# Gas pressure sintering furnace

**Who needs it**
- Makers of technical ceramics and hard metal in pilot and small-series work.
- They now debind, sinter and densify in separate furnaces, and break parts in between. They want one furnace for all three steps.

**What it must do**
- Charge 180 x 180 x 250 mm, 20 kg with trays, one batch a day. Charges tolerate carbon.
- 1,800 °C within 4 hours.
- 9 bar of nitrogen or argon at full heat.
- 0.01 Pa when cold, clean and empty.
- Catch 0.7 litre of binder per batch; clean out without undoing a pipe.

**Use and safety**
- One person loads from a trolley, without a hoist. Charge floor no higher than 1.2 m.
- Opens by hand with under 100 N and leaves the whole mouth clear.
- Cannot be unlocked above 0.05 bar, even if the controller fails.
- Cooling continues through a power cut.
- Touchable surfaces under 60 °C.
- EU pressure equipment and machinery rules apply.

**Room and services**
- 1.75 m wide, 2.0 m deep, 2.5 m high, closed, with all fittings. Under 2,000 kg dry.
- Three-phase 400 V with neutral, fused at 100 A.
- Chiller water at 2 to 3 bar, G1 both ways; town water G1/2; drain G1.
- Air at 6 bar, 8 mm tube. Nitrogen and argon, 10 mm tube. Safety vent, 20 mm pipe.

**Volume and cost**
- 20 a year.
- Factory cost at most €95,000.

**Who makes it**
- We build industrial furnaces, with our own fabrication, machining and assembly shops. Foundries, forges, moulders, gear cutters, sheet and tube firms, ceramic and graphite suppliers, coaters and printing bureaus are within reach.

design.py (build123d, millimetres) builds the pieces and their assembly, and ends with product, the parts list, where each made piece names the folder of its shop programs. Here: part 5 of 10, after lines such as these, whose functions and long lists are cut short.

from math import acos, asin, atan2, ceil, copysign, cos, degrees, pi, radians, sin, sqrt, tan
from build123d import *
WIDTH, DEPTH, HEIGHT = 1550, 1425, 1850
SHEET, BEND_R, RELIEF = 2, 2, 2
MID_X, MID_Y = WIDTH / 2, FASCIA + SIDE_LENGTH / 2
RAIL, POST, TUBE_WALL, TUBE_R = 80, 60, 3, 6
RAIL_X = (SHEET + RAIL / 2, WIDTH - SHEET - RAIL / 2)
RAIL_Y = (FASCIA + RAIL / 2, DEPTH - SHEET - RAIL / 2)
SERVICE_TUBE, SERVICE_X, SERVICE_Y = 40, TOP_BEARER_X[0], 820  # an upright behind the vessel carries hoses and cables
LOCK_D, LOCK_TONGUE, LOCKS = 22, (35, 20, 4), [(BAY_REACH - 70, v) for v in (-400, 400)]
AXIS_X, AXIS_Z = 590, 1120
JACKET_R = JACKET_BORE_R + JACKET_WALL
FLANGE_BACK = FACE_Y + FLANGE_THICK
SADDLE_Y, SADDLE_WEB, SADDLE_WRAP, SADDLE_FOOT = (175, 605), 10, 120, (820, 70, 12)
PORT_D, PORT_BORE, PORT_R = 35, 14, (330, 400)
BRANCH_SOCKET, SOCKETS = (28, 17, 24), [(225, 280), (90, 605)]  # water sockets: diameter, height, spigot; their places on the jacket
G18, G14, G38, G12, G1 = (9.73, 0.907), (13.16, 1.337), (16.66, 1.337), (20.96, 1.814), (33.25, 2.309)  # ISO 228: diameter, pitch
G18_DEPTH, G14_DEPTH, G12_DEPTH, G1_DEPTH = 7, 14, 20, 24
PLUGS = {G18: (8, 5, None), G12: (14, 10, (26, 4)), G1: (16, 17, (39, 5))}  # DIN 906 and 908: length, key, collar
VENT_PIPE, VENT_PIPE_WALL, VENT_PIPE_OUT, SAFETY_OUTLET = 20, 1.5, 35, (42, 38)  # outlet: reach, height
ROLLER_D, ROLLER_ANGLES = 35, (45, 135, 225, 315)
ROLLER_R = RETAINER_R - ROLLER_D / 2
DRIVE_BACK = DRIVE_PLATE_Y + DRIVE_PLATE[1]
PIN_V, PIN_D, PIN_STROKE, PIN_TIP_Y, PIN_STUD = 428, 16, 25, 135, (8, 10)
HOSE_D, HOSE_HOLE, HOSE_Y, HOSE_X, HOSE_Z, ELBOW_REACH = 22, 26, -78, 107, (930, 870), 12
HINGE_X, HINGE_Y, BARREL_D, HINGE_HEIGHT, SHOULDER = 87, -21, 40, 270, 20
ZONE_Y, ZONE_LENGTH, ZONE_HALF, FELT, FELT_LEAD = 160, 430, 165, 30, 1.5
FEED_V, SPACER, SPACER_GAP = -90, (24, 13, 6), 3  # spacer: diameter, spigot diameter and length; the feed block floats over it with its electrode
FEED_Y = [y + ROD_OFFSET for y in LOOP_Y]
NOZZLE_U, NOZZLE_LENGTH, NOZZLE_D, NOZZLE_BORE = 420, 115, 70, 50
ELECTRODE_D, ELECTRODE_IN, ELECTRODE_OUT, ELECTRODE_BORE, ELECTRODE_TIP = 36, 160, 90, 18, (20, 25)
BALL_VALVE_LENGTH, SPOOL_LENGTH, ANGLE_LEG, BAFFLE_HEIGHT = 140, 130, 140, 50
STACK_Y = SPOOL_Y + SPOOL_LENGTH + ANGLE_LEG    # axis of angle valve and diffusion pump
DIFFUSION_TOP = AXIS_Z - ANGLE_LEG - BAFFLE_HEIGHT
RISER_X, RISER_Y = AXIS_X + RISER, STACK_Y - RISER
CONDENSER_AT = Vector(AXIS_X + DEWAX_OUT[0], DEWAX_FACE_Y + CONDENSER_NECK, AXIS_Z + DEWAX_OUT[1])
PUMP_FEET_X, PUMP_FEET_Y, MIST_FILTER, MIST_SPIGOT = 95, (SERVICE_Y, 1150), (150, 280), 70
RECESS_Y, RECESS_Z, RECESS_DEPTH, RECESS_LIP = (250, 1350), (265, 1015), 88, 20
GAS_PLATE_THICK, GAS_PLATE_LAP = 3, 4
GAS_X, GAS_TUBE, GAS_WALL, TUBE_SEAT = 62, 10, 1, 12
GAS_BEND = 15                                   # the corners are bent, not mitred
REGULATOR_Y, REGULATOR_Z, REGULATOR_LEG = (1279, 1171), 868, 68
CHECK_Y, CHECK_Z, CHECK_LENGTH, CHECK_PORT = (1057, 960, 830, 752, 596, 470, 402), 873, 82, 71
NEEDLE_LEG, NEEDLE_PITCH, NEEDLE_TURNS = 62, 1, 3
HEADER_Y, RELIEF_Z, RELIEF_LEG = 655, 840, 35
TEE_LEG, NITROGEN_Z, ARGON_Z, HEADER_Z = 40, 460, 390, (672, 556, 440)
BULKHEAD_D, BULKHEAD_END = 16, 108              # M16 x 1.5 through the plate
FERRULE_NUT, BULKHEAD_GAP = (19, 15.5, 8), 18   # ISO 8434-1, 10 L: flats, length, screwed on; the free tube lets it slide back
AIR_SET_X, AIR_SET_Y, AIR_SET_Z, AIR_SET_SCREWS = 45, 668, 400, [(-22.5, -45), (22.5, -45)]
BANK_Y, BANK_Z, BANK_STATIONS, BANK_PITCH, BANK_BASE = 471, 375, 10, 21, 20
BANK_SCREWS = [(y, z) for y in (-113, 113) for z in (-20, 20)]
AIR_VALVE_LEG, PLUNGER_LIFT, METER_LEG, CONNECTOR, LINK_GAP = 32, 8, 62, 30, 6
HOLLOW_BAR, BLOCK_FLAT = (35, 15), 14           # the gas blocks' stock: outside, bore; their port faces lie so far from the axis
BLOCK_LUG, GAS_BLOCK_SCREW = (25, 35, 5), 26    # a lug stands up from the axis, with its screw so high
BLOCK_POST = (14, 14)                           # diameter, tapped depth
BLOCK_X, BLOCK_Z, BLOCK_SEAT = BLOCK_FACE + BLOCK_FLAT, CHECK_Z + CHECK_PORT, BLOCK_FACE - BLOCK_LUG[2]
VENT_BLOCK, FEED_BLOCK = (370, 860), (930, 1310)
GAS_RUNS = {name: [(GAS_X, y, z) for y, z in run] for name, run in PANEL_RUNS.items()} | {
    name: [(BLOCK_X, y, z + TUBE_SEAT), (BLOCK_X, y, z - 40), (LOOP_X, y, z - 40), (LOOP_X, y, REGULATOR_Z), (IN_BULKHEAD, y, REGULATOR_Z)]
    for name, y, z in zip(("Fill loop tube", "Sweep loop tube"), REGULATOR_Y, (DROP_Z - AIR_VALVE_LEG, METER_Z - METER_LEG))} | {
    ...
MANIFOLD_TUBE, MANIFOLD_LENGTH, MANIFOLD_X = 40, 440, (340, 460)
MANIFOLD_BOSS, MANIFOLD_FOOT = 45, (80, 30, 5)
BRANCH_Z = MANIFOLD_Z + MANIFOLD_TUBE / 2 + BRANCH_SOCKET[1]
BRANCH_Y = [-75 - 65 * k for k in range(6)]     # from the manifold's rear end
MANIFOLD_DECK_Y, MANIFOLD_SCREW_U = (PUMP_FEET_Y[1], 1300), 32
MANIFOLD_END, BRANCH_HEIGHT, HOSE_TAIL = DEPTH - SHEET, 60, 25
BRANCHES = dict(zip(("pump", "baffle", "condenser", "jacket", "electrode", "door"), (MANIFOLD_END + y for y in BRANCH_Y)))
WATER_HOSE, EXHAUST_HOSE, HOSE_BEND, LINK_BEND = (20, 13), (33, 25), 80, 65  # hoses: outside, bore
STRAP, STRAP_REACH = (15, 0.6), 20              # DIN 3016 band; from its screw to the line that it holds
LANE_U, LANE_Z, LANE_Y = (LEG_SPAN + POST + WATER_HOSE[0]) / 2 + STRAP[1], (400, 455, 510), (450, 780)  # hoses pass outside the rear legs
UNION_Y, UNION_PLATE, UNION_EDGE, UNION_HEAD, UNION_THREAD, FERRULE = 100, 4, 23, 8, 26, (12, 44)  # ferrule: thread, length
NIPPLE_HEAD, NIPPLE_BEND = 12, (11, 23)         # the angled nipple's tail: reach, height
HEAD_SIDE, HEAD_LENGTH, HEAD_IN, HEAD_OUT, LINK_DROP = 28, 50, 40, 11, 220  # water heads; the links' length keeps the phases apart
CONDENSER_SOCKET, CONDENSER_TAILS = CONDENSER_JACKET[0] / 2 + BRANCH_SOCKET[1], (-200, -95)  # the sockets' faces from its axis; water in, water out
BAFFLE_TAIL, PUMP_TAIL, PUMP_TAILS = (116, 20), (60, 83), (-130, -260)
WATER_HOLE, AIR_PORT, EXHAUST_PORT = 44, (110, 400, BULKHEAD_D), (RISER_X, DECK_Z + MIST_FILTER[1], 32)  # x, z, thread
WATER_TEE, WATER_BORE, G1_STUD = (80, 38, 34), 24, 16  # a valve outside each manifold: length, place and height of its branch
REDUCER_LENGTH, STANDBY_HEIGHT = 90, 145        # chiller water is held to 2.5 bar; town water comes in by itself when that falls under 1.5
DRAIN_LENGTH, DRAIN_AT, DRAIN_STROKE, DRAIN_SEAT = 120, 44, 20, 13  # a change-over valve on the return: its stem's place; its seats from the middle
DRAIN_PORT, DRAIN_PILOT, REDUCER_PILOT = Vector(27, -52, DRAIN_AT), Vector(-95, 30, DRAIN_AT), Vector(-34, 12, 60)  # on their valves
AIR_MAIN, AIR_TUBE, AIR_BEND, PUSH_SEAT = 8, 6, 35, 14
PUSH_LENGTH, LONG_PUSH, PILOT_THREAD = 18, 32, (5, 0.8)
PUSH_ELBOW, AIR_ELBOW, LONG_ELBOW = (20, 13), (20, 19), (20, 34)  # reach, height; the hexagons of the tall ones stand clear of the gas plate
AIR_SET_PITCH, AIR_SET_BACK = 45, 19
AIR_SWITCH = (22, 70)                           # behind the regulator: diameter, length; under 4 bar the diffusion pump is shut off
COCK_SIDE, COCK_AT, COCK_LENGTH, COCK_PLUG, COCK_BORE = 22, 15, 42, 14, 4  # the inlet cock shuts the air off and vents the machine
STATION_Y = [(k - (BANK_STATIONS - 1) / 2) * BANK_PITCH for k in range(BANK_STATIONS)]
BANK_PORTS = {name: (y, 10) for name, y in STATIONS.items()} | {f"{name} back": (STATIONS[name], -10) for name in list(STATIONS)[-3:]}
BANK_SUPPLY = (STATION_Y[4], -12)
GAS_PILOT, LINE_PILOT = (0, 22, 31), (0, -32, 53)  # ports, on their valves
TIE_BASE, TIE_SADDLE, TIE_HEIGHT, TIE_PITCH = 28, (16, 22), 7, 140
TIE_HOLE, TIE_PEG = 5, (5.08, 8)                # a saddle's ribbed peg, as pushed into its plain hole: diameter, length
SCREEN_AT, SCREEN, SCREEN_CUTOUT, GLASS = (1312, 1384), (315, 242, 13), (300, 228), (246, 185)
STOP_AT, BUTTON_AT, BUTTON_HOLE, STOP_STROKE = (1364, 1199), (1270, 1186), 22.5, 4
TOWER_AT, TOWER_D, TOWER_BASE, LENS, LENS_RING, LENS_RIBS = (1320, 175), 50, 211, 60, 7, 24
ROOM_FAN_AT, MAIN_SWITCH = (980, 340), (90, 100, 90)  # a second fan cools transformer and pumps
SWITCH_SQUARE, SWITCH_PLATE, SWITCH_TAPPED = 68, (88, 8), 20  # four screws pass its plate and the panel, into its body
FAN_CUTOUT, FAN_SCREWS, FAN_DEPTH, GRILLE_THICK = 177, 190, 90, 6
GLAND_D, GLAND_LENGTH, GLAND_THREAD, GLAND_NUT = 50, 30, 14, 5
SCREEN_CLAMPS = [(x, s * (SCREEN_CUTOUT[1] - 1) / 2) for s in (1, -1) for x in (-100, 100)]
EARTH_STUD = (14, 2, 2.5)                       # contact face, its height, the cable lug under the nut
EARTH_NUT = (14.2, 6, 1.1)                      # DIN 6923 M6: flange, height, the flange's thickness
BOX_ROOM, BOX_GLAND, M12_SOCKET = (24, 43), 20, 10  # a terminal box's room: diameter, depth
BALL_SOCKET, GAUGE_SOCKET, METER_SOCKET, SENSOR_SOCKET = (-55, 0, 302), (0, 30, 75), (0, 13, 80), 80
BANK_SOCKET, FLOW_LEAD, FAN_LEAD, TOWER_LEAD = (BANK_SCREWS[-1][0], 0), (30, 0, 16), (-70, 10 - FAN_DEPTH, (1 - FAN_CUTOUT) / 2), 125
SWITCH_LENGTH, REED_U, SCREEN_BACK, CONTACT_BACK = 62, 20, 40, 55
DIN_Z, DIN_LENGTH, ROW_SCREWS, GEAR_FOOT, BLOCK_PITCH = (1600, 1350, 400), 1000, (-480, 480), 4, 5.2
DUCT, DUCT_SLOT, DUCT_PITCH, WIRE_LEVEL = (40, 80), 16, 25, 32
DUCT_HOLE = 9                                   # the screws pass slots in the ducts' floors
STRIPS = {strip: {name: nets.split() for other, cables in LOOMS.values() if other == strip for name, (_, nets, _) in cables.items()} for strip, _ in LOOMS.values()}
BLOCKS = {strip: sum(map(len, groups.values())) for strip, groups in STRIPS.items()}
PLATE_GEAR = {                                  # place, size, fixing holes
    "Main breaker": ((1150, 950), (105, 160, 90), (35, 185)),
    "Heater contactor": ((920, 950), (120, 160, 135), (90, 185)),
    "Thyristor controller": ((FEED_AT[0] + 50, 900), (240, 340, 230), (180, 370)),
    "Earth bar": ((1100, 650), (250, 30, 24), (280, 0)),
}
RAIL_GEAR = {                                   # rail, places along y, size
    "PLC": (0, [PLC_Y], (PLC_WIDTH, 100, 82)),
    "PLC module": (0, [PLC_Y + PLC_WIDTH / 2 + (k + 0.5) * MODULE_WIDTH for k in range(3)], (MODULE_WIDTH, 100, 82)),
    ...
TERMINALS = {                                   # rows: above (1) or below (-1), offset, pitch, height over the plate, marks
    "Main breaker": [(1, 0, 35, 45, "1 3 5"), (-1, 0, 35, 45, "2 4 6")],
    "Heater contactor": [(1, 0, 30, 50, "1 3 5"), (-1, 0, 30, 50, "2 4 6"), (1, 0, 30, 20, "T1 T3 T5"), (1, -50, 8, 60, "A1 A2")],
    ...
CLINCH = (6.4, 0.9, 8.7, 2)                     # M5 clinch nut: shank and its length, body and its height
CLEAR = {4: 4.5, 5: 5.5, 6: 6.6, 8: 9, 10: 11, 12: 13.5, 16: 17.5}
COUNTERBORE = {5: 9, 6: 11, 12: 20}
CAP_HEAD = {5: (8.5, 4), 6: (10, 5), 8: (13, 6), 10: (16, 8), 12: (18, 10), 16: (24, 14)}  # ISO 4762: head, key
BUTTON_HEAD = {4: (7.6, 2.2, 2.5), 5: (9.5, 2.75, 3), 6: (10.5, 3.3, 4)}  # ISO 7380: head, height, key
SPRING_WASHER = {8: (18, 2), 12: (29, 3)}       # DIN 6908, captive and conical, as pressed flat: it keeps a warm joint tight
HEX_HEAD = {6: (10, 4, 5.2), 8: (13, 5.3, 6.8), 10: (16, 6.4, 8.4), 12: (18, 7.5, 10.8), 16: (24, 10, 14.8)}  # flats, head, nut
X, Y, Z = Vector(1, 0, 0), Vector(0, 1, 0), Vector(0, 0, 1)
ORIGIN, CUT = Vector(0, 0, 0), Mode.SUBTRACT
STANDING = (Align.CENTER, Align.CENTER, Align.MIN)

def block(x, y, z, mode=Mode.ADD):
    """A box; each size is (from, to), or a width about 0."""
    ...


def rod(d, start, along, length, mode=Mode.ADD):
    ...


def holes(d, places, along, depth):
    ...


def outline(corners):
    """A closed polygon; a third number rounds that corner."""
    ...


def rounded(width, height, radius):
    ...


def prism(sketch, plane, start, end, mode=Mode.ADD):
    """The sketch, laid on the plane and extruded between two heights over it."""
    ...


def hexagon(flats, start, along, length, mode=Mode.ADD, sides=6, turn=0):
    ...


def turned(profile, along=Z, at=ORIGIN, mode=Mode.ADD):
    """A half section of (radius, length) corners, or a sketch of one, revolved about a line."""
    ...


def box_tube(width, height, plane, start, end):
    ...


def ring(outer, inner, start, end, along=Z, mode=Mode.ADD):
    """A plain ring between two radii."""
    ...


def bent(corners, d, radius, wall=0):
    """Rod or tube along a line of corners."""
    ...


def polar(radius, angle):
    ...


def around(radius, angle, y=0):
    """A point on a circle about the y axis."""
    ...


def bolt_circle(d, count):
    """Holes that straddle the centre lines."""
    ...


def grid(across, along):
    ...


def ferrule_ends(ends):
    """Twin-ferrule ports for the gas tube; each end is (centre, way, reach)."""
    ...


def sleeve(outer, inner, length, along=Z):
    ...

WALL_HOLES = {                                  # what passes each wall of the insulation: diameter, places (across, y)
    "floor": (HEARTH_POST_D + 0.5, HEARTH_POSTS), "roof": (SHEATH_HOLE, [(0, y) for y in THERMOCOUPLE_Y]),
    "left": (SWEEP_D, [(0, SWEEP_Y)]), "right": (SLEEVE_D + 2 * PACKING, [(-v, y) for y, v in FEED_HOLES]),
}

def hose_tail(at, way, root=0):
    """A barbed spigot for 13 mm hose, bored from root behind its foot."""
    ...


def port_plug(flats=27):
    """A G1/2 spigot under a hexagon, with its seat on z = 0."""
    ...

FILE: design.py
def make_needle_valve():
    with BuildPart() as part:
        block(28, 24, 34)
        for way in (Z, -Z):
            turned([(0, 17), (11, 17), (11, 27), (8, 31), (11, 38), (11, 45), (0, 45)], way)
            hexagon(23, way * 45, way, NEEDLE_LEG - 45, turn=30)
        hexagon(21, (-14, 0, 0), -X, 8)
        rod(15, ORIGIN, -X, 34)
        hexagon(16, (-26, 0, 0), -X, 8)
        ferrule_ends([(ORIGIN, way, NEEDLE_LEG) for way in (Z, -Z)])
        rod(8, (5, 0, 0), -X, 39, CUT)
    return part.part


def make_needle_spindle():
    knob, lobes = 40, 8
    with BuildPart() as part:
        with BuildSketch(Plane.XY.offset(43)):
            Circle(knob / 2)
            with PolarLocations(knob / 2 + 1.5, lobes, 180 / lobes):
                Circle(6, mode=CUT)
        extrude(amount=5)
        rod(8, (0, 0, -5), Z, 50)
    return part.part


def make_gas_tee():
    """The run lies along z, the branch along +y."""
    with BuildPart() as part:
        block(17, 17, 22)
        ferrule_ends([(ORIGIN, way, TEE_LEG) for way in (Z, -Z, Y)])
    return part.part


def make_relief_valve():
    """Gas enters at the side and blows off downward."""
    with BuildPart() as part:
        block(20, 20, 26)
        rod(17, ORIGIN, Z, 48)
        for z, height, flats in ((18, 8, 20), (38, 8, 20), (46, 18, 16)):
            hexagon(flats, (0, 0, z), Z, height)
        ferrule_ends([(-Z * 6, -Z, TEE_LEG - 6), (ORIGIN, -Y, RELIEF_LEG)])
    return part.part


def gas_tube(name):
    """A tube along its run, which begins at the origin."""
    corners = [Vector(p) - Vector(GAS_RUNS[name][0]) for p in GAS_RUNS[name]]
    if len(corners) == 2:
        return sleeve(GAS_TUBE, GAS_TUBE - 2 * GAS_WALL, corners[1].length, corners[1].normalized())
    with BuildPart() as part:
        bent(corners, GAS_TUBE, GAS_BEND, GAS_WALL)
    return part.part


def gas_block(span, side_ports, bottom_ports=()):
    """Hollow bar with G1/2 ends, and G1/4 ports (ISO 228) in milled flats; its origin is the front mouth."""
    (d, bore), length = HOLLOW_BAR, span[1] - span[0]
    with BuildPart() as part:
        ring(d / 2, bore / 2, 0, length, Y)
        block((-d, -BLOCK_FLAT), (0, length), d, CUT)
        holes(G14[0], [(-BLOCK_FLAT, y - span[0], 0) for y in side_ports], X, G14_DEPTH)
        if bottom_ports:
            block(d, (0, length), (-d, -BLOCK_FLAT), CUT)
            holes(G14[0], [(0, y - span[0], -BLOCK_FLAT) for y in bottom_ports], Z, G14_DEPTH)
        for at, way in ((ORIGIN, Y), (Y * length, -Y)):
            rod(G12[0], at, way, G12_DEPTH, CUT)
    return part.part


def make_vent_block():
    return gas_block(VENT_BLOCK, CHECK_Y[2:])


def make_feed_gas_block():
    return gas_block(FEED_BLOCK, CHECK_Y[:2], REGULATOR_Y)


def make_gas_block_lug():
    width, height, thick = BLOCK_LUG
    with BuildPart() as part:
        block(width, (-GAS_BLOCK_SCREW, height - GAS_BLOCK_SCREW), (0, thick))
        rod(CLEAR[6], ORIGIN, Z, thick, CUT)
    return part.part


def make_gas_block_post():
    with BuildPart() as part:
        rod(BLOCK_POST[0], ORIGIN, -Z, BLOCK_SEAT - RECESS_DEPTH - GAS_PLATE_THICK)
        rod(6, ORIGIN, -Z, BLOCK_POST[1], CUT)
    return part.part


def make_tube_connector(thread, flats, stud):
    with BuildPart() as part:
        rod(thread[0], ORIGIN, -Z, stud)
        hexagon(flats, ORIGIN, Z, 7)
        ferrule_ends([(ORIGIN, Z, CONNECTOR)])
        rod(7, ORIGIN, -Z, stud, CUT)
    return part.part


def make_ferrule_nut():
    flats, length, screwed = FERRULE_NUT
    with BuildPart() as part:
        hexagon(flats, ORIGIN, Z, length)
        rod(GAS_TUBE, ORIGIN, Z, length, CUT)
        rod(BULKHEAD_D, ORIGIN, Z, screwed, CUT)
    return part.part


def make_gas_valve():
    """The gas runs along x, under the air actuator."""
    with BuildPart() as part:
        block(28, 28, 28)
        turned([(0, 14), (11, 14), (11, 26), (22, 26), (22, 62, 3), (0, 62)])
        ferrule_ends([(ORIGIN, way, AIR_VALVE_LEG) for way in (X, -X)])
        rod(12, (0, 0, -4.5), Z, 45, CUT)
        rod(36, (0, 0, 36), Z, 6 + PLUNGER_LIFT, CUT)
        rod(PILOT_THREAD[0], GAS_PILOT, -Y, G18_DEPTH, CUT)
    return part.part


def make_gas_plunger():
    with BuildPart() as part:
        turned([(0, -4.5), (5.98, -4.5), (5.98, 36), (17.95, 36), (17.95, 42), (0, 42)])
    return part.part


def make_flow_controller():
    with BuildPart() as part:
        block(76, 26, (-13, 100))
        rod(12, METER_SOCKET, Y, M12_SOCKET)
        ferrule_ends([(ORIGIN, way, METER_LEG) for way in (X, -X)])
    return part.part


def make_air_set():
    """Filter, regulator with gauge, and lubricator on two wall brackets."""
    pitch, wall = AIR_SET_PITCH, RECESS_DEPTH - AIR_SET_X
    with BuildPart() as part:
        for y in (-pitch, 0, pitch):
            prism(rounded(2 * AIR_SET_BACK, 40, 6), Plane((0, y, 0)), -15, 15)
        for y, z in AIR_SET_SCREWS:
            block((-14, wall), (y - 3, y + 3), 26)
            block((wall - 3, wall), (y - 7, y + 7), (z - 8, 13))
        turned([(0, -92), (2.5, -92), (2.5, -86), (5, -84), (5, -75), (16, -75, 7), (16, -15), (0, -15)], Z, Y * pitch)
        turned([(0, -55), (13, -55, 2), (13, -35), (10, -35), (10, -30), (15, -28), (15, -15), (0, -15)])
        turned([(0, -76), (16, -76, 7), (16, -15), (5, -15), (5, 40, 3), (0, 40)], Z, -Y * pitch)
        turned([(0, 15), (8, 15), (8, 22), (21, 22), (21, 44), (19, 44), (19, 43), (0, 43)], -X)
        holes(CLEAR[5], [(wall, y, z) for y, z in AIR_SET_SCREWS], -X, 3)
        holes(G18[0], [(AIR_SET_BACK, s * pitch, 0) for s in (-1, 0, 1)], -X, G18_DEPTH)
    return part.part


def make_air_switch():
    """Its stem reaches through the gas plate."""
    d, length = AIR_SWITCH
    with BuildPart() as part:
        rod(G18[0], ORIGIN, -Z, 6)
        rod(14, ORIGIN, Z, LONG_PUSH)
        hexagon(d, Z * LONG_PUSH, Z, 10)
        rod(d - 2, Z * LONG_PUSH, Z, length - LONG_PUSH)
    return part.part


def make_valve_bank():
    """Solenoid pilots on a manifold, whose back, with all its ports, is on x = 0."""
    valve = [(-BANK_BASE, 34), (-48, 34), (-48, -34), (-66, -34), (-66, -49), (-73, -49), (-73, -78), (-BANK_BASE - 4, -78), (-BANK_BASE - 4, -36), (-BANK_BASE, -36)]
    with BuildPart() as part:
        block((-BANK_BASE, 0), BANK_STATIONS * BANK_PITCH + 32, 62)
        for y in STATION_Y:
            prism(outline(valve), Plane.XZ, y - BANK_PITCH / 2 + 1, y + BANK_PITCH / 2 - 1)
            rod(12, (-36, y, -78), -Z, 5)  # the coil's nut
        rod(12, (0, *BANK_SOCKET), X, M12_SOCKET)
        holes(11, [(-48, y, z) for y in STATION_Y for z in (15, -8)], X, 10)
        holes(4, [(-48, y + s * 5, z) for y in STATION_Y for s, z in ((-1, 27), (1, 3))], X, 2)
        holes(CLEAR[5], [(0, y, z) for y, z in BANK_SCREWS], -X, BANK_BASE)
        holes(G18[0], [(0, y, z) for y, z in (BANK_SUPPLY, *BANK_PORTS.values())], -X, G18_DEPTH)
    return part.part


def push_socket(mouth, out, tube):
    """The release ring of a push-in fitting, and the tube's seat."""
    turned([(0, 0), (tube / 2 + 2.5, 0), (tube / 2 + 2.5, 1.5), (tube / 2 + 1, 1.5), (tube / 2 + 1, 4), (0, 4)], -out, mouth)
    rod(tube + 0.2, mouth, -out, PUSH_SEAT, CUT)


def make_push_fitting(tube, length):
    """Straight, G1/8, with its seat on z = 0; a key tightens it from inside."""
    with BuildPart() as part:
        turned([(0, -6), (G18[0] / 2, -6), (G18[0] / 2, 0), (tube / 2 + 3, 0), (tube / 2 + 3, length - 3), (0, length - 3)])
        push_socket(Z * length, Z, tube)
        hexagon(4, Z * -6, Z, length, CUT)
    return part.part


def make_air_inlet():
    """A bulkhead cock with its shoulder on z = 0; it vents toward +x, and a padlock goes through its tab."""
    top = COCK_SIDE / 2
    with BuildPart() as part:
        block(COCK_SIDE, COCK_SIDE, (0, 2 * COCK_AT - 2))
        block((-top - 14, 0), (top - 2, top), (COCK_AT - 6, COCK_AT + 6))
        rod(AIR_PORT[2], Z * (3 - PUSH_LENGTH), Z, PUSH_LENGTH + COCK_LENGTH - 6)
        for mouth, way in ((Z * COCK_LENGTH, Z), (Z * -PUSH_LENGTH, -Z)):
            push_socket(mouth, way, AIR_MAIN)
        rod(COCK_BORE, Z * -PUSH_LENGTH, Z, PUSH_LENGTH + COCK_LENGTH, CUT)
        rod(COCK_BORE, Z * COCK_AT, X, top, CUT)
        rod(COCK_PLUG, (0, top, COCK_AT), -Y, top + 7, CUT)
        rod(6, (-top - 8, top, COCK_AT), -Y, 2, CUT)
    return part.part


def make_air_inlet_lever():
    """The cock's plug, bored to a T, under its lever."""
    top = COCK_SIDE / 2
    with BuildPart() as part:
        rod(COCK_PLUG - 0.04, Y * -7, Y, top + 12)
        block(12, (top + 0.5, top + 5), (0, top + 15))
        rod(COCK_BORE, Z * -top, Z, COCK_SIDE, CUT)
        rod(COCK_BORE, ORIGIN, -X, top, CUT)
        rod(6, (0, top, top + 8), Y, 5, CUT)
    return part.part


def make_push_elbow(thread, size=PUSH_ELBOW):
    """A swivel elbow, with the tube along +x."""
    reach, rise = size
    neck = rise - 9
    with BuildPart() as part:
        rod(thread[0], ORIGIN, -Z, 5)
        hexagon(round(thread[0]) + 3, ORIGIN, Z, neck)
        turned([(0, neck), (6.5, neck), (6.5, rise + 6.5, 3), (0, rise + 6.5)])
        rod(AIR_TUBE + 5, Z * rise, X, reach - 3)
        push_socket(Vector(reach, 0, rise), X, AIR_TUBE)
        rod(3, Z * -5, Z, rise + 7, CUT)
        rod(2.5, Z * rise, X, reach, CUT)
    return part.part


def make_push_tee():
    """The elbow, with a second socket opposite the first."""
    elbow = make_push_elbow(PILOT_THREAD)
    with BuildPart() as part:
        add(elbow)
        split(bisect_by=Plane.YZ)
        mirror(about=Plane.YZ)
    return part.part


# ======== Water

def off_manifold(side, branch, level):
    """A hose's first two corners: on its cock (0) or flow switch (1), and straight above."""
    return [(MANIFOLD_X[side], BRANCHES[branch], z) for z in (BRANCH_Z + BRANCH_HEIGHT, level)]


def past_leg(side, branch, hand, lane, y=LANE_Y[0]):
    """From the manifold forward, along a lane outside the left (-1) or right (1) rear leg."""
    return off_manifold(side, branch, LANE_Z[lane]) + [(AXIS_X + hand * LANE_U, along, LANE_Z[lane]) for along in (LANE_Y[1], y)]


def up_to_union(side, lane, y):
    return [(HOSE_X, y, LANE_Z[lane]), (HOSE_X, y, HOSE_Z[side]), (HOSE_X, UNION_Y + UNION_HEAD, HOSE_Z[side])]


def up_to_head(y, port, level):
    return [(HEAD_X + port, y, z) for z in (level, HEAD_Z)]


def in_to_tail(x, root):
    """Along +x onto a tail."""
    return [(x, *root[1:]), root]


SOCKET_TOP, HEAD_X, HEAD_Z = JACKET_R + BRANCH_SOCKET[1], AXIS_X + NOZZLE_U + ELECTRODE_OUT, AXIS_Z + FEED_V - HEAD_SIDE / 2
JACKET_IN = Vector(AXIS_X, 0, AXIS_Z) + around(SOCKET_TOP + NIPPLE_HEAD, *SOCKETS[0])
JACKET_OUT = Vector(AXIS_X, SOCKETS[1][1], AXIS_Z + SOCKET_TOP + NIPPLE_BEND[1])
JACKET_DROP = (SERVICE_X + (SERVICE_TUBE + WATER_HOSE[0]) / 2 + STRAP[1], SERVICE_Y + STRAP_REACH / 2)
JACKET_WAY = (Vector(*JACKET_DROP, JACKET_OUT.Z) - JACKET_OUT).normalized()
CONDENSER_ROOTS = [tuple(CONDENSER_AT + (-CONDENSER_SOCKET - NIPPLE_HEAD, 0, z)) for z in CONDENSER_TAILS]
BAFFLE_ROOTS = [(AXIS_X - BAFFLE_TAIL[0], STACK_Y + s * BAFFLE_TAIL[1], DIFFUSION_TOP + BAFFLE_HEIGHT / 2) for s in (-1, 1)]
PUMP_ROOTS = [(AXIS_X - PUMP_TAIL[0], STACK_Y + PUMP_TAIL[1], DIFFUSION_TOP + z) for z in PUMP_TAILS]
EXHAUST_Y = (RISER_Y + MIST_FILTER[0] + MIST_SPIGOT - HOSE_TAIL, DEPTH - 14)
HOSE_RUNS = {                                   # each hose's corners, from tail to tail
    "Door supply hose": past_leg(0, "door", -1, 1) + up_to_union(0, 1, 270),
    "Door return hose": past_leg(1, "door", -1, 0) + up_to_union(1, 0, 230),
    "Jacket supply hose": past_leg(0, "jacket", -1, 2, JACKET_IN.Y) + [(AXIS_X - LANE_U, JACKET_IN.Y, AXIS_Z - LANE_U), JACKET_IN],
    "Jacket return hose": off_manifold(1, "jacket", 560) + [(*JACKET_DROP, 700), (*JACKET_DROP, JACKET_OUT.Z), JACKET_OUT + JACKET_WAY * NIPPLE_BEND[0]],
    "Electrode supply hose": past_leg(0, "electrode", 1, 2) + up_to_head(FEED_Y[0], HEAD_IN, LANE_Z[2]),
    "Electrode link hose": up_to_head(FEED_Y[0], HEAD_OUT, HEAD_Z - LINK_DROP)[::-1] + up_to_head(FEED_Y[1], HEAD_IN, HEAD_Z - LINK_DROP),
    "Electrode return hose": past_leg(1, "electrode", 1, 1, 520) + [(HEAD_X + HEAD_OUT, 400, z) for z in (LANE_Z[1], 610)] + up_to_head(FEED_Y[2], HEAD_OUT, 760),
    **{f"Condenser {role} hose": off_manifold(side, "condenser", CONDENSER_ROOTS[side][2]) + in_to_tail(MANIFOLD_X[1], CONDENSER_ROOTS[side]) for side, role in enumerate(("supply", "return"))},
    "Baffle supply hose": off_manifold(0, "baffle", LANE_Z[0]) + in_to_tail(MANIFOLD_X[0], BAFFLE_ROOTS[0]),
    "Baffle return hose": off_manifold(1, "baffle", LANE_Z[0]) + in_to_tail(MANIFOLD_X[0], BAFFLE_ROOTS[1]),
    "Pump supply hose": off_manifold(0, "pump", LANE_Z[0]) + in_to_tail(MANIFOLD_X[0], PUMP_ROOTS[0]),
    "Pump return hose": off_manifold(1, "pump", LANE_Z[0]) + in_to_tail(395, PUMP_ROOTS[1]),
}


def hose_bend(name):
    return LINK_BEND if "link" in name else HOSE_BEND


def water_hose(name):
    """A hose along its run, which begins at the origin."""
    outside, bore = WATER_HOSE
    with BuildPart() as part:
        bent([Vector(p) - Vector(HOSE_RUNS[name][0]) for p in HOSE_RUNS[name]], outside, hose_bend(name), (outside - bore) / 2)
    return part.part

def make_hose_clip(d):
    """DIN 3017: a band about z, and its worm on the +x side."""
    worm = d / 2 + 4
    with BuildPart() as part:
        ring(d / 2 + 0.7, d / 2, -4.5, 4.5)
        block((d / 2 + 0.2, worm), 12, 9)
        rod(7.5, (worm, -6, 0), Y, 12)
        hexagon(7, (worm, 6, 0), Y, 6)
    return part.part


def make_strap(d):
    """DIN 3016: a band round a line that runs along x, with both ends under one screw."""
    width, thick = STRAP
    middle = Vector(-width / 2, -STRAP_REACH, d / 2 + thick)
    with BuildPart() as part:
        rod(d + 2 * thick, middle, X, width)
        block(width, (-STRAP_REACH, 0), (0, 2 * thick))
        rod(width, ORIGIN, Z, 2 * thick)
        rod(d, middle, X, width, CUT)
        rod(CLEAR[6], ORIGIN, Z, 2 * thick, CUT)
    return part.part


def make_hose_union():
    with BuildPart() as part:
        rod(LOCK_D, ORIGIN, -Z, UNION_THREAD)
        hexagon(27, ORIGIN, Z, UNION_HEAD)
        hose_tail(Z * UNION_HEAD, Z, UNION_HEAD + UNION_THREAD)
    return part.part


def make_hose_ferrule():
    """The crimped end of a door hose, with its swivel nut."""
    screwed, length = FERRULE
    with BuildPart() as part:
        hexagon(27, ORIGIN, Z, screwed + 3)
        turned([(0, screwed), (8, screwed), (8, screwed + 6), (HOSE_D / 2 + 1.5, screwed + 6), (HOSE_D / 2 + 1.5, length), (0, length)])
        rod(LOCK_D, ORIGIN, Z, screwed, CUT)  # ISO 8434-1, 15 L: M22 x 1.5
        rod(9, ORIGIN, Z, length, CUT)
    return part.part


def make_exhaust_outlet():
    d, tail = EXHAUST_PORT[2], EXHAUST_HOSE[1]
    with BuildPart() as part:
        hexagon(d + 6, ORIGIN, Z, 7)
        rod(d, ORIGIN, -Z, 14)
        rod(tail, Z * (-14 - HOSE_TAIL), Z, 2 * HOSE_TAIL + 21)
        rod(tail - 4, Z * (-14 - HOSE_TAIL), Z, 2 * HOSE_TAIL + 21, CUT)
    return part.part


def make_water_manifold():
    """Square tube between two end bosses; the mouth of the rear one is on y = 0."""
    with BuildPart() as part:
        box_tube(MANIFOLD_TUBE, MANIFOLD_TUBE, Plane.XZ, G1_DEPTH, MANIFOLD_LENGTH - G1_DEPTH)
        holes(BRANCH_SOCKET[2], [(0, y, MANIFOLD_TUBE / 2) for y in BRANCH_Y], -Z, TUBE_WALL)
    return part.part


def make_manifold_boss():
    with BuildPart() as part:
        block(MANIFOLD_BOSS, MANIFOLD_BOSS, (-G1_DEPTH, 0))
        rod(G1[0], ORIGIN, -Z, G1_DEPTH, CUT)  # ISO 228 G1
    return part.part


def make_branch_socket():
    d, height, spigot = BRANCH_SOCKET
    with BuildPart() as part:
        rod(d, ORIGIN, -Z, height)
        rod(spigot - 0.1, ORIGIN, -Z, height + TUBE_WALL)
        rod(G12[0], ORIGIN, -Z, height + TUBE_WALL, CUT)  # ISO 228 G1/2
    return part.part


def make_manifold_foot():
    length, width, thick = MANIFOLD_FOOT
    with BuildPart() as part:
        block(length, width, (0, thick))
        holes(CLEAR[6], grid(2 * MANIFOLD_SCREW_U, 0), Z, thick)
    return part.part


def water_branch(box):
    with BuildPart() as part:
        port_plug(25)
        rod(27, (0, 0, 12), Z, BRANCH_HEIGHT - 12)
        block(*box)
        hose_tail((0, 0, BRANCH_HEIGHT), Z, BRANCH_HEIGHT + 14)
    return part.part


def make_water_cock():
    return water_branch(((10, 26), 10, (14, 52)))


def make_flow_switch():
    return water_branch(((10, FLOW_LEAD[0] + 7), 22, (FLOW_LEAD[2], 54)))


def water_body(length):
    """A swivelling G1 union tail under a collar on z = 0, and a hexagon with a G1 port (ISO 228) at the far end."""
    rod(G1[0], ORIGIN, -Z, G1_STUD)
    rod(39, ORIGIN, Z, length)
    hexagon(41, Z * length, -Z, G1_DEPTH)


def water_way(length):
    rod(WATER_BORE, Z * -G1_STUD, Z, length + G1_STUD, CUT)
    rod(G1[0], Z * length, -Z, G1_DEPTH, CUT)


def make_water_reducer():
    """Its spring bonnet points along +y, its gauge along +x; a test port ahead of its check valve gives the chiller's pressure."""
    middle = Z * (REDUCER_LENGTH - G1_DEPTH) / 2
    with BuildPart() as part:
        water_body(REDUCER_LENGTH)
        turned([(0, 0), (18, 0), (18, 22), (27, 26), (27, 36), (16, 46), (16, 85, 4), (0, 85)], Y, middle)
        turned([(0, 0), (7, 0), (7, 32), (25, 32), (25, 56), (22, 56), (22, 54), (0, 54)], X, middle)
        block((0, REDUCER_PILOT.X - 11), (-8, REDUCER_PILOT.Y), (REDUCER_PILOT.Z - 11, REDUCER_PILOT.Z + 11))
        water_way(REDUCER_LENGTH)
        rod(G18[0], REDUCER_PILOT, -Y, G14_DEPTH, CUT)  # ISO 228 G1/8
        rod(5, (0, -1, REDUCER_PILOT.Z), -X, -REDUCER_PILOT.X, CUT)
    return part.part


def make_standby_water_valve():
    """Chiller water runs straight through; town water enters along -y, by a reducer and a double check valve."""
    length, at, height = WATER_TEE
    top = Vector(0, STANDBY_HEIGHT, at)
    with BuildPart() as part:
        water_body(length)
        rod(26, top, -Y, STANDBY_HEIGHT)
        hexagon(27, top, -Y, G12_DEPTH)
        turned([(0, 0), (12, 0), (12, 15), (20, 18), (20, 26), (12, 34), (12, 60, 3), (0, 60)], X, Vector(0, height + 45, at))
        water_way(length)
        rod(13, top, -Y, STANDBY_HEIGHT, CUT)
        rod(G12[0], top, -Y, G12_DEPTH, CUT)  # ISO 228 G1/2
    return part.part


def make_water_relief_valve():
    """No cock lies between it and any jacket; it blows off along +z, into the site's drain pipe."""
    length, at, height = WATER_TEE
    outlet = Vector(0, height + SAFETY_OUTLET[1], at + SAFETY_OUTLET[0])
    with BuildPart() as part:
        water_body(length)
        turned([(0, -height), (14, -height), (14, 12), (17, 12), (17, 58), (14, 60), (14, 85, 3), (0, 85)], Y, Vector(0, height, at))
        rod(28, outlet, -Z, SAFETY_OUTLET[0])
        water_way(length)
        rod(G12[0], outlet, -Z, G12_DEPTH, CUT)  # ISO 228 G1/2
        rod(13, outlet, -Z, SAFETY_OUTLET[0], CUT)
        rod(13, Z * at, Y, height + 22, CUT)
    return part.part


def make_drain_valve():
    """The chiller's pressure holds the return open to the chiller. Without it a spring shuts that way, and opens the drain along -y for the town water."""
    stem, side, cross = Z * DRAIN_AT, DRAIN_PORT.X, DRAIN_AT + 34
    with BuildPart() as part:
        water_body(DRAIN_LENGTH)
        prism(rounded(2 * side + 42, 44, 10), Plane.XY, DRAIN_AT - 24, cross + 14)
        hexagon(41, DRAIN_PORT, Y, -DRAIN_PORT.Y)
        turned([(0, 40), (14, 40), (14, 52), (30, 52, 3), (30, 108, 3), (0, 108)], -X, stem)
        rod(22, DRAIN_PILOT, -Y, 10)
        rod(34, stem - X * DRAIN_SEAT, X, 2 * DRAIN_SEAT, CUT)
        rod(22, stem - X * (side + 11), X, 2 * (side + 11), CUT)
        rod(WATER_BORE, Z * -G1_STUD, Z, G1_STUD + DRAIN_AT, CUT)
        rod(20, stem - X * side, Z, cross - DRAIN_AT, CUT)
        rod(22, (-side - 11, 0, cross), X, side + 11, CUT)
        rod(WATER_BORE, Z * (cross - 12), Z, DRAIN_LENGTH, CUT)
        rod(20, DRAIN_PORT, Y, -DRAIN_PORT.Y, CUT)
        for port, way in ((Z * DRAIN_LENGTH, -Z), (DRAIN_PORT, Y)):
            rod(G1[0], port, way, G1_DEPTH, CUT)  # ISO 228 G1
        rod(8.1, stem, -X, 60, CUT)
        rod(50, stem - X * 57, -X, DRAIN_STROKE + 8, CUT)
        rod(G18[0], DRAIN_PILOT, -Y, G14_DEPTH, CUT)  # ISO 228 G1/8
        rod(3, DRAIN_PILOT - Y * 12, X, 12, CUT)
    return part.part


def make_drain_poppet():
    """Disc, stem and piston, on the drain's seat."""
    with BuildPart() as part:
        rod(30, (DRAIN_SEAT, 0, DRAIN_AT), -X, 2 * DRAIN_SEAT - DRAIN_STROKE)
        rod(8, (DRAIN_SEAT, 0, DRAIN_AT), -X, DRAIN_SEAT + 57)
        rod(49.9, (-57, 0, DRAIN_AT), -X, 8)
    return part.part


def make_wall_fitting(d, bore, length):
    """A gland or bulkhead union with its shoulder on z = 0 and its thread pointing down."""
    with BuildPart() as part:
        hexagon(d + 6, ORIGIN, Z, 7)
        rod(d, Z * -GLAND_THREAD, Z, length + GLAND_THREAD)
        rod(bore, Z * -GLAND_THREAD, Z, length + GLAND_THREAD, CUT)
    return part.part


# ======== Controls; panel devices have the panel's outer face on z = 0

def make_touch_screen():
    width, height, proud = SCREEN
    with BuildPart() as part:
        prism(rounded(width, height, 6), Plane.XY, 0, proud)
        block(SCREEN_CUTOUT[0] - 1, SCREEN_CUTOUT[1] - 1, (-SCREEN_BACK, 0))
        block(*GLASS, (proud - 5, proud), CUT)
        turned([(7, 0), (9, 0), (9, 1), (7, 1)], -Z, (width / 2 - 14, 0, proud), CUT)
        for x, y in SCREEN_CLAMPS:
            block((x - 8, x + 8), (y - 4, y + 4), (-22, -14), CUT)
    return part.part


def make_screen_glass():
    with BuildPart() as part:
        block(*(size - 3 for size in GLASS), (SCREEN[2] - 5, SCREEN[2] - 3))
    return part.part


def make_screen_clamp():
    """Hooks into the screen's case; its screw bears on the back of the panel."""
    with BuildPart() as part:
        block(16, (-4, 12), (-22, -14))
        rod(5, (0, 7, -30), Z, 30 - SHEET)
    return part.part


def make_stop_collar():
    with BuildPart() as part:
        hexagon(52, ORIGIN, Z, 12, sides=8)
        holes(4, bolt_circle(54, 16), Z, 12)  # grooves for the fingers
        rod(22, ORIGIN, -Z, 24)
        rod(14.1, (0, 0, 12), -Z, 20 + STOP_STROKE, CUT)
        rod(18, (0, 0, -4), -Z, 4 + STOP_STROKE, CUT)
    return part.part


def make_stop_button():
    with BuildPart() as part:
        turned([(0, -8), (8.9, -8), (8.9, -4), (7, -4), (7, 12 + STOP_STROKE), (19, 12 + STOP_STROKE), (19, 27, 6), (0, 28)])
        holes(8, [(*polar(22, a), 12 + STOP_STROKE) for a in range(0, 360, 45)], Z, 12)  # finger flutes
    return part.part


def make_twin_button():
    with BuildPart() as part:
        prism(rounded(27, 50, 6), Plane.XY, 0, 4)
        block(18, (5, 21), (4, 7))
        rod(22, ORIGIN, -Z, 24)
    return part.part


def make_start_key():
    with BuildPart() as part:
        block(20, (-23, -8), (4, 6))
    return part.part


def make_contact_block():
    """Screws onto a 22 mm operator from behind the panel."""
    with BuildPart() as part:
        block(30, 44, (-CONTACT_BACK, -SHEET))
        rod(22, ORIGIN, -Z, 26, CUT)
    return part.part


def make_main_switch():
    with BuildPart() as part:
        block(*MAIN_SWITCH[:2], (-MAIN_SWITCH[2], -SHEET))
        rod(22.2, ORIGIN, -Z, 26, CUT)
        holes(5, [(x, y, -SHEET) for x, y in grid(SWITCH_SQUARE, SWITCH_SQUARE)], -Z, SWITCH_TAPPED)
    return part.part


def make_switch_plate():
    with BuildPart() as part:
        prism(rounded(SWITCH_PLATE[0], SWITCH_PLATE[0], 8), Plane.XY, 0, SWITCH_PLATE[1])
        holes(CLEAR[5], grid(SWITCH_SQUARE, SWITCH_SQUARE), Z, SWITCH_PLATE[1])
        rod(22, ORIGIN, -Z, 24)
        rod(10.1, (0, 0, 8), -Z, 20, CUT)
        rod(16, (0, 0, -8), -Z, 4.1, CUT)
    return part.part


def make_switch_handle():
    with BuildPart() as part:
        turned([(0, -12), (7.9, -12), (7.9, -8.05), (5, -8.05), (5, 8.1), (30, 8.1), (30, 16), (0, 16)])
        prism(rounded(16, 70, 5), Plane.XY, 16, 38)
    return part.part


def make_filter_grille(depth):
    """A louvred filter; the deep one holds the fan behind a finger guard."""
    with BuildPart() as part:
        prism(rounded(204, 204, 6), Plane.XY, 0, GRILLE_THICK)
        block(FAN_CUTOUT - 1, FAN_CUTOUT - 1, (-depth, 0))
        rod(FAN_CUTOUT - 11, ORIGIN, -Z, depth, CUT)
        with GridLocations(0, 14, 1, 11):
            Box(160, 6, GRILLE_THICK, align=STANDING, mode=CUT)
        holes(CLEAR[4], grid(FAN_SCREWS, FAN_SCREWS), Z, GRILLE_THICK)
        holes(COUNTERBORE[5], [(x, y, GRILLE_THICK) for x, y in grid(FAN_SCREWS, FAN_SCREWS)], -Z, GRILLE_THICK / 2)
        if depth == FAN_DEPTH:
            rod(60, Z * -depth, Z, 50)
            for r in range(38, 80, 10):
                ring(r + 2, r, -depth, 2 - depth)
            for size in ((FAN_CUTOUT - 1, 8), (8, FAN_CUTOUT - 1)):
                block(*size, (-depth, 4 - depth))
    return part.part


def make_tower_base():
    r = TOWER_D / 2
    with BuildPart() as part:
        turned([(5, -14), (8, -14), (8, 0), (16, 0), (16, 6), (8, 8), (8, 118), (13, 120), (13, 128), (r, 131), (r, TOWER_BASE), (0, TOWER_BASE), (0, TOWER_LEAD), (5, TOWER_LEAD)])
    return part.part


def make_tower_tier(height):
    with BuildPart() as part:
        rod(TOWER_D, ORIGIN, Z, height)
    return part.part


def make_tower_lens():
    """Its ribs spread the light."""
    with BuildPart() as part:
        rod(TOWER_D, ORIGIN, Z, LENS)
        holes(3, bolt_circle(TOWER_D + 2, LENS_RIBS), Z, LENS)
    return part.part


def make_tie_base():
    """Self-adhesive; the line runs along x."""
    with BuildPart() as part:
        prism(rounded(TIE_BASE, TIE_BASE, 2), Plane.XY, 0, 2)
        block(12, 12, (0, TIE_HEIGHT))
        block(6, 12, (2.5, 5), CUT)
    return part.part


def make_tie_saddle():
    """The line runs along x."""
    with BuildPart() as part:
        prism(rounded(*TIE_SADDLE, 2), Plane.XY, 0, TIE_HEIGHT)
        rod(TIE_PEG[0], ORIGIN, -Z, TIE_PEG[1])
        block(6, TIE_SADDLE[1], (3.5, 5.5), CUT)
    return part.part


def make_din_rail():
    """EN 60715, 35 x 7.5."""
    half = [(12.5, 1), (12.5, 7.5), (17.5, 7.5), (17.5, 6.5), (13.5, 6.5), (13.5, 0)]
    with BuildPart() as part:
        prism(outline(half + [(-y, z) for y, z in half[::-1]]), Plane.YZ, -DIN_LENGTH / 2, DIN_LENGTH / 2)
        holes(CLEAR[4], [(x, 0, 0) for x in ROW_SCREWS], Z, 1)
    return part.part


def duct_section(half, length):
    prism(outline(half + [(-y, z) for y, z in half[::-1]]), Plane.YZ, -length / 2, length / 2)


def make_wire_duct(length, span, windows):
    side, top = DUCT[0] / 2, DUCT[1]
    with BuildPart() as part:
        duct_section([(side, 0), (side, top - 8), (side - 2.1, top - 8), (side - 2.1, top - 5), (side - 1.5, top - 5), (side - 1.5, top),
                      (side - 4, top), (side - 4, top - 10), (side - 2, top - 10), (side - 2, 2)], length)
        with Locations((0, 0, 10)), GridLocations(DUCT_PITCH, 0, length // DUCT_PITCH - 1, 1):
            Box(DUCT_SLOT, *DUCT, align=STANDING, mode=CUT)
        for x, s in windows:
            block((x - DUCT_PITCH, x + DUCT_PITCH), (0, s * side), (10, top), CUT)
        with BuildSketch(mode=Mode.PRIVATE) as slots, Locations(*grid(span, 0)):
            SlotOverall(DUCT_HOLE, CLEAR[4])
        prism(slots.sketch, Plane.XY, 0, 2, CUT)
    return part.part


def make_duct_lid(length):
    side, top = DUCT[0] / 2, DUCT[1]
    with BuildPart() as part:
        duct_section([(side, top + 1.5), (side, top - 7), (side - 1.5, top - 7), (side - 2.1, top - 5), (side - 1.5, top - 5), (side - 1.5, top)], length)
    return part.part


def terminal_rows(name):
    """A device's rows of terminals; a strip has two for each field cable, the one toward its duct first."""
    if name not in STRIPS:
        return [(*row, marks.split()) for *row, marks in TERMINALS[name]]
    groups, inward = list(STRIPS[name].values()), 1 if RAIL_GEAR[name][0] else -1
    middles = [(sum(map(len, groups[:k])) + (len(nets) - BLOCKS[name]) / 2) * BLOCK_PITCH for k, nets in enumerate(groups)]
    return [(side, middle, BLOCK_PITCH, WIRE_LEVEL, nets) for side in (inward, -inward) for middle, nets in zip(middles, groups)]


def terminals(name, height, depth):
    """Each terminal's mouth in the device's edge, and the well of its screw in the step above."""
    for side, offset, pitch, level, marks in terminal_rows(name):
        d, across = min(round(0.6 * pitch), 12), [offset + (k - (len(marks) - 1) / 2) * pitch for k in range(len(marks))]
        holes(min(d, level - 1), [(x, side * height / 2, level) for x in across], Y * -side, 2)
        holes(d, [(x, side * (height / 2 - d / 2 - 2.5), 0.7 * depth) for x in across], -Z, 3)


def make_rail_device(name):
    """Control gear with terminal steps, and a foot that snaps onto the rail."""
    width, height, depth = RAIL_GEAR[name][2]
    with BuildPart() as part:
        block(width, height, (4, 0.7 * depth))
        block(width, height / 2, (4, depth))
        block(width, 33.8, (4, 7.5), CUT)
        block(width, 35, (6.5, 7.5), CUT)
        terminals(name, height, depth)
    return part.part


def make_plate_device(name):
    """Power gear on a screwed base."""
    _, (width, height, depth), fixings = PLATE_GEAR[name]
    with BuildPart() as part:
        block(max(width, fixings[0] + 20), max(height, fixings[1] + 20), (0, GEAR_FOOT))
        block(width, height, (0, 0.7 * depth))
        if fixings[1]:
            block(width, 0.6 * height, (0, depth))
        holes(CLEAR[5], grid(*fixings), Z, GEAR_FOOT)
        terminals(name, height, depth)
    return part.part


# ======== Standard parts

def make_cap_screw(d, length):
    head, key = CAP_HEAD[d]
    with BuildPart() as part:
        turned([(0, -length), (d / 2, -length), (d / 2, 0), (head / 2, 0), (head / 2, 0.9 * d), (head / 2 - 0.1 * d, d), (0, d)])
        hexagon(key, (0, 0, d), -Z, 0.55 * d, CUT)
    return part.part


def make_button_screw(d, length):
    head, height, key = BUTTON_HEAD[d]
    with BuildPart() as part:
        with BuildSketch(Plane.XZ):
            with BuildLine():
                Polyline((0.35 * d, height), (0, height), (0, -length), (d / 2, -length), (d / 2, 0), (head / 2, 0), (head / 2, 0.15 * height))
                RadiusArc((0.35 * d, height), (head / 2, 0.15 * height), 0.55 * head)
            make_face()
        revolve(axis=Axis.Z)
        hexagon(key, (0, 0, height), -Z, 0.6 * height, CUT)
    return part.part


def make_hex_bolt(d, length):
    with BuildPart() as part:
        hexagon(HEX_HEAD[d][0], ORIGIN, Z, HEX_HEAD[d][1])
        rod(d, ORIGIN, -Z, length)
    return part.part


def make_screw_plug(thread):
    length, key, collar = PLUGS[thread]
    with BuildPart() as part:
        rod(thread[0], ORIGIN, -Z, length)
        if collar:
            rod(collar[0], ORIGIN, Z, collar[1])
        hexagon(key, Z * (-length / 2), Z, length, CUT)
    return part.part


def make_nut(d, flats=None, height=None):
    height = height or HEX_HEAD[d][2]
    with BuildPart() as part:
        hexagon(flats or HEX_HEAD[d][0], ORIGIN, Z, height)
        rod(d, ORIGIN, Z, height, CUT)
    return part.part


def make_combi_screw(screw, d, length):
    """A screw with its spring washer, whose underside is on z = 0."""
    (across, thick), plain = SPRING_WASHER[d], screw(d, length)
    with BuildPart() as part:
        with Locations(Z * thick):
            add(plain)
        rod(across, ORIGIN, Z, thick)
    return part.part


def make_combi_nut(d):
    (across, thick), (flats, _, height) = SPRING_WASHER[d], HEX_HEAD[d]
    with BuildPart() as part:
        rod(across, ORIGIN, Z, thick)
        hexagon(flats, Z * thick, Z, height)
        rod(d, ORIGIN, Z, thick + height, CUT)
    return part.part


def make_clinch_nut():
    shank, length, body, height = CLINCH
    with BuildPart() as part:
        turned([(2.5, -length), (shank / 2, -length), (shank / 2, 0), (body / 2, 0), (body / 2, height), (2.5, height)])
    return part.part


def make_earth_stud():
    with BuildPart() as part:
        rod(EARTH_STUD[0], ORIGIN, Z, EARTH_STUD[1])
        rod(6, ORIGIN, Z, 12)
    return part.part


def make_earth_nut():
    flange, height, thick = EARTH_NUT
    with BuildPart() as part:
        hexagon(HEX_HEAD[6][0], ORIGIN, Z, height)
        rod(flange, ORIGIN, Z, thick)
        rod(6, ORIGIN, Z, height, CUT)
    return part.part


def make_grease_nipple():
    """DIN 71412 A, M6."""
    with BuildPart() as part:
        turned([(0, -5.5), (3, -5.5), (3, 0), (2.4, 3), (2.4, 6), (3.25, 7.5), (2.2, 10), (0, 10)])
        hexagon(7, ORIGIN, Z, 3)
    return part.part


def make_dowel(d, length):
    with BuildPart() as part:
        rod(d, ORIGIN, Z, length)
        chamfer(part.edges().filter_by(GeomType.CIRCLE), d / 10)
    return part.part


# ======== Materials and finishes

GREY, DARK, BLACK, STEEL, CARBON, FELT_GREY = "#9b9b9b paint", "#333333 paint", "#1c1c1c plastic", "stainless steel", "#38383a ceramic", "#505052 felt"
COLD_HOSE, HOT_HOSE = "#2f8fd8 rubber", "#ee2c2c rubber"
MADE = [
    ("mild steel S235", DARK, ["Base side rail", "Base cross rail", "Base bearer", "Top side rail", "Top cross rail", "Top bearer", "Front post", "Rear post",
                               "Mullion", "Foot boss", "Eye boss", "Stand leg", "Leg cap", "Deck bar", "Sill", "Service post", "Service arm", "Cable bearer", "Pipe hanger", "Union plate",
                               "Cabinet post", "Cabinet brace", "Cabinet frame", "Backing rail", "Backing upright"]),
    ("steel DC01", DARK, ["Floor sheet", "Front skirt", "Side skirt", "Front band", "Side band", "Rear band", "Control panel", "Roof", "Roof hatch",
                          "Post strip", "Cabinet door", "Cabinet door rib"]),
    ("steel DC01", GREY, ["Front panel", "Upper side panel", "Lower left panel", "Recess floor", "Recess ceiling", "Recess cheek", "Gas plate",
                          "Rear cover", "Access cover", "Service panel", "Switch panel"]),
    ("galvanised steel DX51D", "zinc steel", ["Mounting plate", "Tie rail"]),
    ("steel DC01", "#f2c500 paint", ["Gear guard"]),
    ("stainless steel 304", STEEL, ["Vessel flange", "Vessel shell", "Jacket shell", "Rear head", "Jacket head", "Jacket baffle", "Port nozzle", "Power nozzle",
                                    "Saddle web", "Saddle foot", "Hinge rib", "Hinge pad", "Hot zone rail", "Vacuum neck", "Pipe flange", "Drive plate", "Door head",
                                    "Door baffle", "Casing trough", "Casing roof", "Casing back", "Cross bar", "Runner", "Inner door pan", "Inner hinge arm",
                                    "Inner hinge leaf", "Inner door grip", "Clamp lug", "Clamp stud", "Spool pipe", "Spool flange", "Spool stub", "Spool socket",
                                    "Lifting lug", "Tie bridge", "Relief pipe", "Water manifold", "Manifold boss", "Branch socket", "Manifold foot", "Dewax pipe", "Backing ring",
                                    "Dewax port", "Dewax duct", "Dewax cap", "Condenser shell", "Condenser neck", "Condenser head", "Condenser jacket", "Condenser lid",
                                    "Roughing block"]),
    ("stainless steel 304", GREY, ["Door flange", "Door band", "Door face ring", "Door dome", "Door hub", "Handle boss"]),
    ("alloy steel 42CrMo4", GREY, ["Locking ring"]),
    ("structural steel S355", GREY, ["Upper retainer", "Lower retainer", "Hinge bracket", "Hinge barrel", "Arm root", "Arm web", "Arm plate"]),
    ("steel C45", "blackened steel", ["Gear sector", "Pinion", "Shaft washer", "Pin guide", "Safety pin"]),
    ("steel C45", "zinc steel", ["Hinge pin"]),
    ("aluminium 5052-H32", GREY, ["Badge"]),
    ("aluminium 6061-T6", "aluminium", ["Door handle"]),
    ("bronze CuAl10", "bronze", ["Clamp dog"]),
    ("graphite", FELT_GREY, [f"{layer} {wall} felt" for layer in ("Inner", "Outer") for wall in WALL_HOLES] + ["End felt", "Rear felt"]),
    ("graphite", "#6b6c70 ceramic", [f"{wall.title()} {layer}" for layer in ("liner", "foil") for wall in (*WALL_HOLES, "end", "rear")]),
    ("graphite", CARBON, ["Heater rod", "Feed rod", "Corner block", "Mirrored corner block", "Feed block", "Star bar", "Heater nut", "Heater stem", "Hearth post",
                          "Hearth", "Muffle deck", "Muffle side", "Muffle back", "Muffle lid", "Sweep nozzle", "Dewax nozzle"]),
    ("ceramic BN", "white ceramic", ["Heater spacer", "Heater rest"]),
    ("copper ETP", "copper", ["Electrode", "Electrode flange", "Bus bar"]),
    ("PTFE", "white plastic", ["Electrode collar"]),
    ("phenolic laminate", "#7a4a22 plastic", ["Bolt sleeve", "Electrode shield", "Electrode hatch"]),
    ("stainless steel 316", STEEL, [*GAS_RUNS, "Vent block", "Feed gas block", "Gas block lug", "Sweep lance", "Lance collar"]),
    ("mild steel S235", GREY, ["Gas block post"]),
]
GRADES = {name: grade for ending, grade in (("felt", "rigid graphite felt board, 0.2 g/cm3"), ("foil", "expanded graphite foil, 1 g/cm3"))
          for _, _, names in MADE for name in names if name.endswith(ending)}


# ======== Assembly

def put(point, along=Z, across=None):
    """A piece's origin goes to the point, its z along a way, its x across."""
    return Location(Plane(origin=point, z_dir=along, x_dir=across))


def on_axis(y, u=0, v=0):
    return Vector(AXIS_X + u, y, AXIS_Z + v)


def radial(angle, y, radius=PORT_R[1]):
    return put(on_axis(y) + around(radius, angle), around(1, angle), around(1, angle - 90))


def on_left(x, y, z):
    """On a plane across x, with the piece's x toward the rear and its y upward."""
    return put((x, y, z), X, Y)


def on_front(x, z, y=0):
    return put((x, y, z), -Y, X)


def on_rear(x, z, y=DEPTH):
    return put((x, y, z), Y, -X)


def feed(out, du=0, dv=0):
    """The same place on each of the three power feedthroughs."""
    return [put(on_axis(y + du, NOZZLE_U + out, FEED_V + dv), X, Y) for y in FEED_Y]


def wall(way, distance):
    """A wall of the hot zone, so far from the axis."""
    return [put(on_axis(ZONE_Y) + way * distance, way, Y.cross(way))]


def eased(corners, radius):
    """Points along a line of corners: its ends, and the start, middle and end of each bend."""
    corners = [Vector(c) for c in corners]
    points = corners[:1]
    for a, b, c in zip(corners, corners[1:], corners[2:]):
        back, on = (a - b).normalized(), (c - b).normalized()
        turn = radians(180 - back.get_angle(on))
        if turn > 0.01:
            reach = min(radius * tan(turn / 2), (points[-1] - b).length - 1, (c - b).length / (1 if c is corners[-1] else 2) - 1)
            points += [b + back * reach, b + (back + on).normalized() * (reach * tan(turn / 4)), b + on * reach]
    return points + corners[-1:]


def cut_length(points, step):
    return step * ceil(1.01 * sum((b - a).length for a, b in zip(points, points[1:])) / step)


def copies(name, piece, places):
    piece.label = name
    return [(place if isinstance(place, Location) else Pos(place)) * piece for place in places]


if __name__ == "__main__":
    SIDES = (-1, 1)
    both_sides = lambda z: [on_left(0, MID_Y, z), put((WIDTH, MID_Y, z), -X, -Y)]
    both_rails = lambda z: [put((RAIL_X[0], MID_Y, z), Z, X), put((RAIL_X[1], MID_Y, z), Z, -X)]
    flank_screws = lambda heights: [put((x, y, z), way) for x, way in ((0, -X), (WIDTH, X)) for y in RAIL_Y for z in heights]
    legs = [(s, y) for y in SADDLE_Y for s in SIDES]
    rollers = [put(on_axis(FLANGE_BACK, *polar(ROLLER_R, a)), Y) for a in ROLLER_ANGLES]
    cylinder = put(on_axis(DRIVE_BACK, 0, PIN_V), Y, X)
    hinge = lambda z: Vector(HINGE_X, HINGE_Y, z)
